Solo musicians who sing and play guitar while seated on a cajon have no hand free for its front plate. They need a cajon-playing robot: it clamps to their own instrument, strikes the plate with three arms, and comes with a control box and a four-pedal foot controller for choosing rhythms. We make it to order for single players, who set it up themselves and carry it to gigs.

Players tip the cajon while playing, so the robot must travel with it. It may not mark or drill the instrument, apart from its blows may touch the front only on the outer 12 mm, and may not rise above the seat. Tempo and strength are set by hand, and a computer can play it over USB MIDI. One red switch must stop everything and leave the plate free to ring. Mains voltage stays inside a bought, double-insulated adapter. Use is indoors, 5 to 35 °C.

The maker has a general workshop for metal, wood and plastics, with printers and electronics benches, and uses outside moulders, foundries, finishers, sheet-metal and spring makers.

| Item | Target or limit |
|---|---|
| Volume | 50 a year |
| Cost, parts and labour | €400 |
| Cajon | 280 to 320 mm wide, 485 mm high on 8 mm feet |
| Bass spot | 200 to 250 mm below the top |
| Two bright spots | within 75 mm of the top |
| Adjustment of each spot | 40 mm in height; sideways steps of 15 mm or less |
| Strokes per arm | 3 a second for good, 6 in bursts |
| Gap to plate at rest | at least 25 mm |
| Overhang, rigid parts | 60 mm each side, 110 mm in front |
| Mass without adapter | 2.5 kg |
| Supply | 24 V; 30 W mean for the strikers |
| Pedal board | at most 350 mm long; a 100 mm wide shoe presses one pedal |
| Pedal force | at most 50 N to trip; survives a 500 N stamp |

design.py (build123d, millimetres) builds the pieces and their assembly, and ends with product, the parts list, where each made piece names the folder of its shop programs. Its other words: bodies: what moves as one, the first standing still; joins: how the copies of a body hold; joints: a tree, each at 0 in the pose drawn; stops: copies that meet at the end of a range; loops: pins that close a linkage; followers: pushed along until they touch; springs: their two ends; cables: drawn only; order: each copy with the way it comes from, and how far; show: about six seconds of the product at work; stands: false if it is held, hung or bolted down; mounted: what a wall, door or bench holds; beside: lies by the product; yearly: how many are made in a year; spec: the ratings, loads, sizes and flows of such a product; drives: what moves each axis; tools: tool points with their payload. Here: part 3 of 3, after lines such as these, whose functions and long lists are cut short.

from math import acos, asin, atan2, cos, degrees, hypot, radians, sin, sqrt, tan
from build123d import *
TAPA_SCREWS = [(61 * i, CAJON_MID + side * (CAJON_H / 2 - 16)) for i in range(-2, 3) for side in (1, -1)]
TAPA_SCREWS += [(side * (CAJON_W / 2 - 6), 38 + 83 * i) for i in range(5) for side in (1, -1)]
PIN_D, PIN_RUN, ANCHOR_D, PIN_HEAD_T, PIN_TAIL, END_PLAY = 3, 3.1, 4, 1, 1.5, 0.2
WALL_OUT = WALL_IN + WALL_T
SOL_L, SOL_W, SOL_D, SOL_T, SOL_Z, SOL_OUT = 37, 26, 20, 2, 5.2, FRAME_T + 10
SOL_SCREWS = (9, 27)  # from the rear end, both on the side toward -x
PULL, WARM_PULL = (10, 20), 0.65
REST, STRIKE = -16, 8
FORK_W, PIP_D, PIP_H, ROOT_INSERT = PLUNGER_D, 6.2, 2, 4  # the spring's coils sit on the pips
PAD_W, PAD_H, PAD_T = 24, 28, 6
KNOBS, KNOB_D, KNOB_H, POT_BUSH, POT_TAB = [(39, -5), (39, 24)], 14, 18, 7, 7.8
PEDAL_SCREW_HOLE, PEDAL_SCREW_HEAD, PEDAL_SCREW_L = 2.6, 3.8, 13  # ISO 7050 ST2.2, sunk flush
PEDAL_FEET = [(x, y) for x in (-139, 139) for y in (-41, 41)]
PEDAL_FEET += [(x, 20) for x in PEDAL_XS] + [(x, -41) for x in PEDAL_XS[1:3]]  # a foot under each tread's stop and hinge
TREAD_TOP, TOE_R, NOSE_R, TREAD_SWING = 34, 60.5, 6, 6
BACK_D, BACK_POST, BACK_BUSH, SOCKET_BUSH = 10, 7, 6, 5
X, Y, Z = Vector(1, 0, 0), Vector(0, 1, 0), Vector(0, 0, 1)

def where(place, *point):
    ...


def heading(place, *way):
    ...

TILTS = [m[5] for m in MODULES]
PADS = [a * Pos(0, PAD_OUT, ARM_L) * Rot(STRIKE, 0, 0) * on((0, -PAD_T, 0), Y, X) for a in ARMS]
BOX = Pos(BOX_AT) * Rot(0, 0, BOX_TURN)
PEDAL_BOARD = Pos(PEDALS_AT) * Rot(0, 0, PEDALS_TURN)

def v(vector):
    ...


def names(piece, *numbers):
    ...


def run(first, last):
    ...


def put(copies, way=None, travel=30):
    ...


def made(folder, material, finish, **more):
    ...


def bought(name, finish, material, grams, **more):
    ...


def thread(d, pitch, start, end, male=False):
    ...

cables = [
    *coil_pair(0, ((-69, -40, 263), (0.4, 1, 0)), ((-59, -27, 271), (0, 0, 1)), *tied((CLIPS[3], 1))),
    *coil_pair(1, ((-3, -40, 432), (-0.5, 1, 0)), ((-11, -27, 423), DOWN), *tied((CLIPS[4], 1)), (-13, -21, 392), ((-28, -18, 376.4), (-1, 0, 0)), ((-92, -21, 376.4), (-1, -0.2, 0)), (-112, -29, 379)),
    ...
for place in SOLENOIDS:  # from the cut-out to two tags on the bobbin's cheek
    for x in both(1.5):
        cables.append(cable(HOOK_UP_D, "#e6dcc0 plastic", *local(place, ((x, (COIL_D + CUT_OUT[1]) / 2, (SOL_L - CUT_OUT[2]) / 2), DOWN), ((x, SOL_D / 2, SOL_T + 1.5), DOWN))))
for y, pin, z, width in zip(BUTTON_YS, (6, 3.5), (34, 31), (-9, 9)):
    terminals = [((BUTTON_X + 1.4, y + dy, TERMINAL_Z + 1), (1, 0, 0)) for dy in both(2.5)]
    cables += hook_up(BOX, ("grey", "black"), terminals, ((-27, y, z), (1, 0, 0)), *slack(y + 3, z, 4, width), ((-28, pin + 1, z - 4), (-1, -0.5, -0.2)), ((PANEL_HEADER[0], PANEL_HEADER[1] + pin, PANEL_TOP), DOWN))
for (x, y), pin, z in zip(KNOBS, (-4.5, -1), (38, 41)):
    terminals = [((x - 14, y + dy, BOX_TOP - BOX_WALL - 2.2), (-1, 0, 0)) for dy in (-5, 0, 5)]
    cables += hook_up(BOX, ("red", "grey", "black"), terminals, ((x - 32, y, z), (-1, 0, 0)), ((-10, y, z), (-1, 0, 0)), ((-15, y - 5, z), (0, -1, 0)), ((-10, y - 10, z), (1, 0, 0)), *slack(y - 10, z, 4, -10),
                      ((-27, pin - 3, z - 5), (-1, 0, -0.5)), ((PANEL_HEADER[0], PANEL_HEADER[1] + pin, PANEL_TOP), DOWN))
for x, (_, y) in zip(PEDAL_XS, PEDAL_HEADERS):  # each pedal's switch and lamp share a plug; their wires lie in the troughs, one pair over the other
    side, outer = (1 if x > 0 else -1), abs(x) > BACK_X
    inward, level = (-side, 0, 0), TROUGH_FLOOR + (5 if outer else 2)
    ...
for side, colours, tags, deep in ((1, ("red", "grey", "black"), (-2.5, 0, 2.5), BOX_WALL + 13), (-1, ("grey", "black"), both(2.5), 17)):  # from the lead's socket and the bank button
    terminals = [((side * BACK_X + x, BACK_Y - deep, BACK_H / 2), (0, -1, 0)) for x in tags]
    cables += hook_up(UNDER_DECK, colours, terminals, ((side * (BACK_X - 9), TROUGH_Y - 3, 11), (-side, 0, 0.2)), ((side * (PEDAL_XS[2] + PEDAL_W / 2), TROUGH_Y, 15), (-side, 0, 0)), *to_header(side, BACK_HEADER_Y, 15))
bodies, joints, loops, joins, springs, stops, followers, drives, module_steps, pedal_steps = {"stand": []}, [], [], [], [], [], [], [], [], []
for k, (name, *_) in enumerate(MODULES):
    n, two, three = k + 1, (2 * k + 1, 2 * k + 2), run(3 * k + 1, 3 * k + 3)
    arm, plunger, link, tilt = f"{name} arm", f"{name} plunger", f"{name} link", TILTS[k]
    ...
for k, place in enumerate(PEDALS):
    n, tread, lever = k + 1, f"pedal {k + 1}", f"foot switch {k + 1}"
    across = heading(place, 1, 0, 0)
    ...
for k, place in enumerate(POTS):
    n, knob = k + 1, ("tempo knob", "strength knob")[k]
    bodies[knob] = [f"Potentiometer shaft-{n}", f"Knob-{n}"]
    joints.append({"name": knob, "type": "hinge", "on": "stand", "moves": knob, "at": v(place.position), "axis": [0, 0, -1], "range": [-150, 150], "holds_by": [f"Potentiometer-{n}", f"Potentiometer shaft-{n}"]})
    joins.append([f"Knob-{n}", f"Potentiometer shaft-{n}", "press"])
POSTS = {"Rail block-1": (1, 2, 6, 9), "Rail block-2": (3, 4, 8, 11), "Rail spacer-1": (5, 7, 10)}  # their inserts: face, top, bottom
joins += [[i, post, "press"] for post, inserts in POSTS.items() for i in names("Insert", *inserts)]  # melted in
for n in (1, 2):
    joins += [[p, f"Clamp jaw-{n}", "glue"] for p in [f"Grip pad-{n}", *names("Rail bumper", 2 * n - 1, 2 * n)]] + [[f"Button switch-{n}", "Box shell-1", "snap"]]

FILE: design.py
joins += [[p, "Control board-1", "solder"] for p in ("USB socket-1", "Pedal socket-1", "Coil socket-1", "Power connector-1", "Panel connector-1", "Lamp connector-1")]
joins += [[p, "Pedal circuit-1", "solder"] for p in ("Lead connector-1", "Button connector-1")]
joins += [[c, "Rail flange-2", "glue"] for c in names("Cable clip", 1, 2, 3)] + [["Cable clip-4", "Heat plate-1", "glue"], ["Cable clip-5", "Heat plate-2", "glue"]]
joins += [[f, "Box base-1", "glue"] for f in names("Box foot", *run(1, 4))] + [[f, "Pedal base-1", "glue"] for f in names("Pedal foot", *run(1, len(PEDAL_FEET)))]
joins += [[dot, p, "glue"] for dot in names("Gauge dot", 1, 2) for p in ("Pedal base-1", "Seat gauge-1")]  # the dots' halves pull apart by hand
joins += [["Stop switch-1", "Box shell-1", "snap"], ["Button switch-3", "Button holder-1", "snap"], ["Lamp holder-1", "Box shell-1", "snap"], ["Status lamp-1", "Lamp holder-1", "press"]]
joins += [[f"{p} plug-1", socket, "press"] for p, socket in (("Power", "Power jack-1"), ("Pedal", "Pedal socket-1"), ("Lead", "Lead socket-1"))] + [["Coil plug-1", "Coil socket-1", "snap"]]

BOX_FRONT, PEDALS_BACK = heading(BOX, 0, -1, 0), heading(PEDAL_BOARD, 0, 1, 0)
order = [
    put(["Cajon shell-1", "Cajon plate-1", *names("Cajon screw", *run(1, len(TAPA_SCREWS))), *names("Cajon foot", *run(1, 4))]),
    *[{"group": post, "steps": [put([post]), put(names("Insert", *inserts[:-2]), -Y), put(names("Insert", inserts[-2]), Z), put(names("Insert", inserts[-1]), -Z)]} for post, inserts in POSTS.items()],
    *[{"group": f"clamp {n}", "steps": [
        put([f"Clamp jaw-{n}"]), put(names("Guide screw", 2 * n - 1, 2 * n), -out, 50), put([f"Grip pad-{n}"], -out), put(names("Rail bumper", 2 * n - 1, 2 * n), Y, 3),
        put([f"Side holder-{n}"], out, 50), put([f"Clamp screw-{n}"], out, 50), put(names("Guide nut", 2 * n - 1, 2 * n), out)]} for n, out in ((1, -X), (2, X))],
    {"group": "robot", "steps": [
        put(["Rail plate-1"]), *[put([f"@{post}"], Y) for post in POSTS], put(names("Face screw, thread lock", *run(1, 5)), -Y),
        put(["Rail flange-2"], -Z), put(["@clamp 1"], Z, 60), put(["@clamp 2"], Z, 60), put(names("Rail screw, thread lock", *run(8, 14)), -Z), put(["Rail flange-1"], Z), put(names("Rail screw, thread lock", *run(1, 7)), Z),
        put(names("Cable clip", 1, 2, 3), -Z), *module_steps, put(names("Cable clip", 4, 5), Y)]},
    put(["@robot"], -Y, 80),  # goes on with the jaws open, and they are closed after
    {"group": "control board", "steps": [put(["Control board-1"]), put(["USB socket-1", "Pedal socket-1", "Power connector-1", "Panel connector-1", "Lamp connector-1", "Coil socket-1"], Z)]},
    {"group": "box top", "steps": [
        put(["Box shell-1"]), put(["Power jack-1"], BOX_FRONT), put(["Jack nut-1"], -BOX_FRONT, 12), put(["Lamp holder-1"], Z), put(["Status lamp-1"], -Z, 50),
        *[put([f"Button switch-{n}", f"Button cap-{n}"], Z) for n in (1, 2)], put(["Stop switch-1", "Stop button-1"], Z),
        *[put([f"Potentiometer-{n}", f"Potentiometer shaft-{n}"], -Z, 60) for n in (1, 2)], put(names("Potentiometer nut", 1, 2), Z), put(names("Knob", 1, 2), Z)]},
    {"group": "control box", "steps": [
        put(["Box base-1"]), put(["@control board"], Z), put(names("Board screw", *run(1, 4)), Z), put(["@box top"], Z, 50), put(names("Case screw", *run(1, 4)), -Z), put(names("Box foot", *run(1, 4)), -Z)]},
    put(["@control box"], Z, 70),
    {"group": "pedal circuit", "steps": [put(["Pedal circuit-1"]), put(["Lead connector-1", "Button connector-1", *names("Pedal connector", *run(1, 4))], Z)]},
    {"group": "lead socket", "steps": [put(["Socket holder-1"]), put(["Lead socket-1"], -PEDALS_BACK), put(["Lead socket nut-1"], PEDALS_BACK)]},
    {"group": "bank button", "steps": [put(["Button holder-1"]), put(["Button switch-3", "Bank button-1"], PEDALS_BACK)]},
    {"group": "pedal board", "steps": [  # all leads are laid and plugged in from above before the deck goes on
        put(["Pedal base-1"]), *pedal_steps, put(["Centre unit-1"], Z), put(["@pedal circuit"], Z), put(names("Centre screw", 1, 2), -Z), put(names("Centre nut", 1, 2), Z),
        put(["@lead socket"], Z), put(["@bank button"], Z), put(names("Case screw", *run(13, 16)), -Z),
        put(["Pedal deck-1"], Z, 40), put(names("Pedal plate", *run(1, 4)), Z), put(names("Pedal screw", *run(1, 32)), Z), put(names("Pedal foot", *run(1, len(PEDAL_FEET))), -Z),
        put(names("Gauge dot", 1, 2), -Z), put(["Seat gauge-1"], -Z)]},
    put(["@pedal board"], Z, 60),
    put(names("Harness connector", 1, 2, 3), -X, 80), {"put": names("Harness sleeve", 1, 2, 3), "in_place": "threaded"}, {"put": names("Harness tape", 1, 2, 3), "in_place": "wound"},
    put(["Coil plug-1"], -BOX_FRONT), put(["Power plug-1", "Pedal plug-1"], BOX_FRONT), put(["Lead plug-1"], PEDALS_BACK), put(["Mains adapter-1"], Z, 50),
]

CAJON, SOLENOID = "cajon 300 x 320 x 485", f"open-frame pull solenoid 37 x 26 x 20, 24 V 16 ohm, 25% duty, class B, {PULL[0]} N at the start of its 6 mm stroke and {PULL[1]} N at the end"
BUTTON, STOP, POT, MICRO = "snap-in push switch 12 x 12, momentary", "snap-in push switch 12 x 12, latching, 30 V 5 A", "potentiometer 16 mm 10k, 300 degrees", "subminiature microswitch 20 x 10 x 6.4 with a formed lever and gold contacts for 1 mA at 5 V, as SS-01GL13"
LINK_PIN = f"headed steel pin {PIN_D} h9, grip {FORK_W}, grooved for an E-clip"
CORD = "elastic cord 2 mm, tied in a loop of 92 free length"
WHITE, RED, BLACK, STEEL = "#ecece6 plastic", "#e0284a plastic", "black plastic", "zinc steel"
BEAT = [{"left arm": 0, "middle arm": STRIKE - REST, "right arm": REST - TILTS[2]}, {"middle arm": 0, "right arm": STRIKE - TILTS[2]}, {"right arm": REST - TILTS[2], "left arm": STRIKE - REST}, {"left arm": 0, "right arm": STRIKE - TILTS[2]}]

product = {
    "name": "Cajon drum playing robot",
    "yearly": 50,
    "pieces": {
        "Cajon shell": bought(CAJON, "#7c3215 paint", "plywood", 3200, prop=True),
        "Cajon plate": bought(CAJON, "#b98d58 paint", "plywood", 280, prop=True),
        "Cajon screw": bought(CAJON, "#4a2f18 paint", "mild steel S235", 0.8, prop=True),
        "Cajon foot": bought(CAJON, "black rubber", "rubber", 6, prop=True),
        "Rail plate": made("rail_plate", "aluminium 6061-T6", "white paint"),
        "Rail flange": made("rail_flange", "aluminium 5052-H32", "white paint"),
        "Rail block": made("rail_block", "PETG", WHITE),
        "Rail spacer": made("rail_spacer", "PETG", WHITE),
        "Insert": {"bought": "INSERT M3x5"},
        "Rail screw, thread lock": {"bought": "ISO7380 M3x8", "finish": STEEL},  # the lock is a nylon patch: no liquid near the plastics
        "Face screw, thread lock": {"bought": "ISO10642 M3x10", "finish": STEEL},
        "Rail bumper": {"bought": "FOOT 8x2"},
        "Side holder": made("side_holder", "aluminium 6061-T6", "black anodised aluminium"),
        "Clamp jaw": made("clamp_jaw", "aluminium 6061-T6", "white paint"),
        "Grip pad": made("grip_pad", "rubber NR", "black rubber"),
        "Guide screw": {"bought": "ISO10642 M4x45", "finish": STEEL},  # the trade's fully threaded kind, longer than the standard lists
        "Guide nut": {"bought": "ISO4032 M4"},  # drawn up last, these pull the jaw back on the clamp screw and lock it
        "Clamp screw": {"bought": "ISO4017 M6x40", "finish": STEEL},
        "Seat gauge": made("seat_gauge", "plywood", "maple"),  # cut from the pedal deck's sheet
        "Gauge dot": bought("self-adhesive hook-and-loop dot 16, 2.5 thick when closed", BLACK, "PA6", 0.3),
        "Module frame": made("module_frame", "PA12", WHITE),
        "Solenoid guard": made("solenoid_guard", "PA12", WHITE),
        "Guard screw": {"bought": "TAPPING 2.9x8"},
        "Heat plate": made("heat_plate", "aluminium 5052-H32", "white paint"),  # leads the coil's 7 W into the rail: at a quarter duty the winding stays near 80 C, the steel near 65 C
        "Module washer": {"bought": "ISO7089 M3"},
        "Module screw, thread lock": {"bought": "ISO7380 M3x12", "finish": STEEL},
        "Solenoid frame": bought(SOLENOID, "zinc steel", "mild steel S235", 42, threads=[thread(3, 0.5, (-SOL_W / 2, 0, z), (SOL_T - SOL_W / 2, 0, z)) for z in SOL_SCREWS]),
        "Solenoid coil": bought(SOLENOID, BLACK, "copper", 42),  # with its bobbin and tape
        "Solenoid plunger": bought(SOLENOID, "#a39a62 metal", "mild steel S235", 22),
        "Solenoid damper": bought(SOLENOID, "black rubber", "rubber", 0.3),
        "Thermal cut-out": bought("bimetal thermal cut-out 13.5 x 5.4 x 2.4, opens at 100 C, 24 V 3 A", "zinc steel", "brass C260", 0.6),
        "Solenoid screw, thread lock": {"bought": "ISO7380 M3x4"},  # too short for a patch: a drop of liquid in the steel
        "Plunger pin": bought(LINK_PIN, "steel", "stainless steel 303", 0.8),
        "Link": made("link", "acetal (POM)", WHITE),
        "Crank pin": bought(LINK_PIN, "steel", "stainless steel 303", 0.8),
        "Pin clip": {"bought": "DIN6799 2.3"},
        "Arm root": made("arm_root", "PA12", WHITE),
        "Pivot shaft": made("pivot_shaft", "stainless steel 303", "stainless steel"),
        "Root insert": {"bought": "INSERT M3x4"},
        "Set screw, thread lock": {"bought": "ISO4026 M3x6"},
        "Pivot bush": bought("flanged polymer plain bearing 4 x 5.5 x 4, dry running, as GFM-0405-04", "dark grey plastic", "PA6", 0.1),
        "Shim": {"bought": "ISO7089 M4"},
        "E-clip": {"bought": "DIN6799 3.2"},
        "Anchor pin": bought(f"headed steel pin {ANCHOR_D} h9, grip {2 * WALL_OUT:.0f}, grooved for an E-clip", "steel", "stainless steel 303", 3.8),
        "Rest bumper": made("rest_bumper", "rubber EPDM", "black rubber"),
        "Return spring": made("return_spring", "spring steel", "steel", flexible=True),
        "Right return spring": made("right_return_spring", "spring steel", "steel", flexible=True),
        "Left return cord": bought(CORD, "#33284f rubber", "rubber", 0.4),
        "Middle return cord": bought(CORD, "#b0284a rubber", "rubber", 0.4),
        "Right return cord": bought(CORD, "#33284f rubber", "rubber", 0.4),
        "Arm rod": made("arm_rod", "acetal (POM)", WHITE),
        "Head": made("head", "PETG", WHITE),
        "Striking pad": made("striking_pad", "felt", "#174a45 felt"),
        "Arm bolt": {"bought": "ISO4762 M3x14", "finish": STEEL},
        "Arm nut": {"bought": "ISO10511 M3"},
        "Harness connector": bought("2-way in-line connector 17 x 6 x 5, latching, 3 A", BLACK, "PA6", 1),
        "Harness sleeve": bought("heat-shrink sleeve 4 x 16", "#a01828 plastic", "TPE", 0.1),
        "Harness tape": bought("harness tape 19 wide", "#c4c6c4 plastic", "PVC", 0.2),
        "Cable clip": bought("self-adhesive tie mount 12 x 12 with its cable tie", WHITE, "PA6", 0.4),
        "Box base": made("box_base", "PETG", WHITE),
        "Box shell": made("box_shell", "PETG", WHITE),
        "Box foot": {"bought": "FOOT 10x3"},
        "Case screw": {"bought": "TAPPING 2.9x9.5"},
        "Control board": made("control_board", "FR4", "green"),
        "Board screw": {"bought": "TAPPING 2.9x8"},
        "USB socket": bought("USB type B socket, right-angle", "nickel steel", "brass C260", 3),
        "Pedal socket": bought("3.5 mm three-pole jack socket SJ-3523-SMT", BLACK, "PA6", 1),
        "Coil socket": bought("Micro-Fit 3.0 6-way socket, right-angle, keyed, 5 A", BLACK, "PA6", 1.5),
        "Coil plug": bought("Micro-Fit 3.0 6-way plug with thumb latch and strain-relief hood, 5 A", BLACK, "PA6", 3),
        "Power connector": bought("JST VH 2-way header with its plug, 10 A", WHITE, "PA6", 1),
        "Panel connector": bought("JST XH 6-way header with its plug", WHITE, "PA6", 1),
        "Button switch": bought(BUTTON, BLACK, "PA6", 3),
        "Button cap": bought(BUTTON, "white plastic", "ABS", 0.5),
        "Stop switch": bought(STOP, BLACK, "PA6", 3),
        "Stop button": bought(STOP, "#b01838 plastic", "ABS", 0.5),
        "Status lamp": {"bought": "LED 5", "finish": "#9aa8a4 plastic"},
        "Lamp holder": bought("snap-in panel holder for a 5 mm LED, hole 6.5", "grey plastic", "PA6", 0.1),
        "Lamp connector": bought("JST PH 2-way header, right-angle, with its plug", WHITE, "PA6", 0.3),
        "Potentiometer": bought(POT, "zinc steel", "zinc", 6, threads=[thread(POT_BUSH, 0.75, (0, 0, 0), (0, 0, 6), True)]),
        "Potentiometer shaft": bought(POT, "aluminium", "aluminium 6061-T6", 1.5),
        "Potentiometer nut": bought("panel nut M7 x 0.75", "zinc steel", "mild steel S235", 0.8, threads=[thread(POT_BUSH, 0.75, (0, 0, 0), (0, 0, 2))]),
        "Knob": bought("push-on knob 14 x 18 for a 6 mm D shaft", BLACK, "ABS", 1.5),
        "Power jack": {"bought": "JACK 5.5x2.1", "finish": BLACK},
        "Jack nut": {"bought": "ISO4035 M8x1"},
        "Power plug": bought("barrel plug 5.5 x 2.1, 24 V 5 A", BLACK, "PVC", 6),
        "Pedal plug": bought("3.5 mm three-pole plug", "nickel steel", "brass C360", 6),
        "Mains adapter": bought("mains adapter 24 V 5 A 120 W", BLACK, "PC-ABS V0", 380),  # double-insulated, with its own fuse; its mains cord is left out
        "Pedal base": made("pedal_base", "acrylic", "clear"),
        "Pedal foot": {"bought": "FOOT 20x8"},
        "Pedal housing": made("pedal_housing", "PETG", RED),
        "Pedal tread": made("pedal_tread", "PETG", RED),
        "Hinge pin": {"bought": "ISO2338 4x40"},
        "Tread spring": made("tread_spring", "spring steel", "steel"),
        "Foot switch": bought(MICRO, BLACK, "PBT-GF30", 1.6),
        "Foot switch lever": bought(MICRO, "stainless steel", "stainless steel 304", 0.2),
        "Switch screw": {"bought": "TAPPING 2.2x13"},
        "Socket holder": made("socket_holder", "PETG", BLACK),
        "Lead socket": bought("3.5 mm three-pole panel socket", "nickel steel", "brass C360", 2.5, threads=[thread(BACK_BUSH, 0.5, (0, 0, 0), (0, 0, SOCKET_BUSH), True)]),
        "Lead socket nut": bought("panel nut M6 x 0.5", "nickel steel", "brass C360", 0.4, threads=[thread(BACK_BUSH, 0.5, (0, 0, 0), (0, 0, 2))]),
        "Lead plug": bought("3.5 mm three-pole plug, moulded on its lead", BLACK, "PVC", 6),
        "Button holder": made("button_holder", "PETG", BLACK),
        "Bank button": bought(BUTTON, "#b01838 plastic", "ABS", 0.5),
        "Pedal deck": made("pedal_deck", "plywood", "maple"),
        "Pedal plate": made("pedal_plate", "PETG", RED),
        "Pedal screw": bought("countersunk tapping screw ISO 7050 ST2.2 x 13", STEEL, "cold-heading steel C10C", 0.3, threads=[thread(2.2, -0.8, (0, 0, -1.1), (0, 0, -PEDAL_SCREW_L), True)]),
        "Pedal lamp": {"bought": "LED 5", "finish": "#58b878 plastic"},
        "Centre unit": made("centre_unit", "PETG", RED),
        "Pedal circuit": made("pedal_circuit", "FR4", "red"),
        "Centre screw": {"bought": "ISO7380 M3x14"},
        "Centre nut": {"bought": "ISO10511 M3"},
        "Pedal connector": bought("JST PH 4-way header, upright, with its plug", WHITE, "PA6", 0.5),
        "Lead connector": bought("JST PH 3-way header, upright, with its plug", WHITE, "PA6", 0.4),
        "Button connector": bought("JST PH 2-way header, upright, with its plug", WHITE, "PA6", 0.3),
    },
    "bodies": bodies,
    "joins": joins,
    "joints": joints,
    "loops": loops,
    "stops": stops,
    "followers": followers,
    "springs": springs,
    "drives": drives,
    "tools": [{"on": f"Striking pad-{k + 1}", "at": v(where(p, 0, 0, PAD_T)), "payload_kg": 0} for k, p in enumerate(PADS)],  # an arm carries nothing but its head
    "cables": cables,
    "order": order,
    "show": [
        {"move": {"pedal 2": TREAD_SWING, "right arm": REST - TILTS[2]}, "seconds": 0.5},
        {"move": {"pedal 2": 0}, "seconds": 0.3},
        *[{"move": move, "seconds": 0.4} for move in BEAT * 3],
        {"move": {"right arm": 0}, "seconds": 0.3},
    ],
    "stands": False,
    "mounted": ["Grip pad-1", "Grip pad-2"],  # nothing is bolted down: the robot hangs on the cajon's sides, and the cajon stands free
    "beside": ["Box base-1", "Pedal base-1", "Mains adapter-1"],  # box, pedal board and adapter stand on the floor
    "spec": {"volts": 24, "watts": 30, "grams": 2100},
}
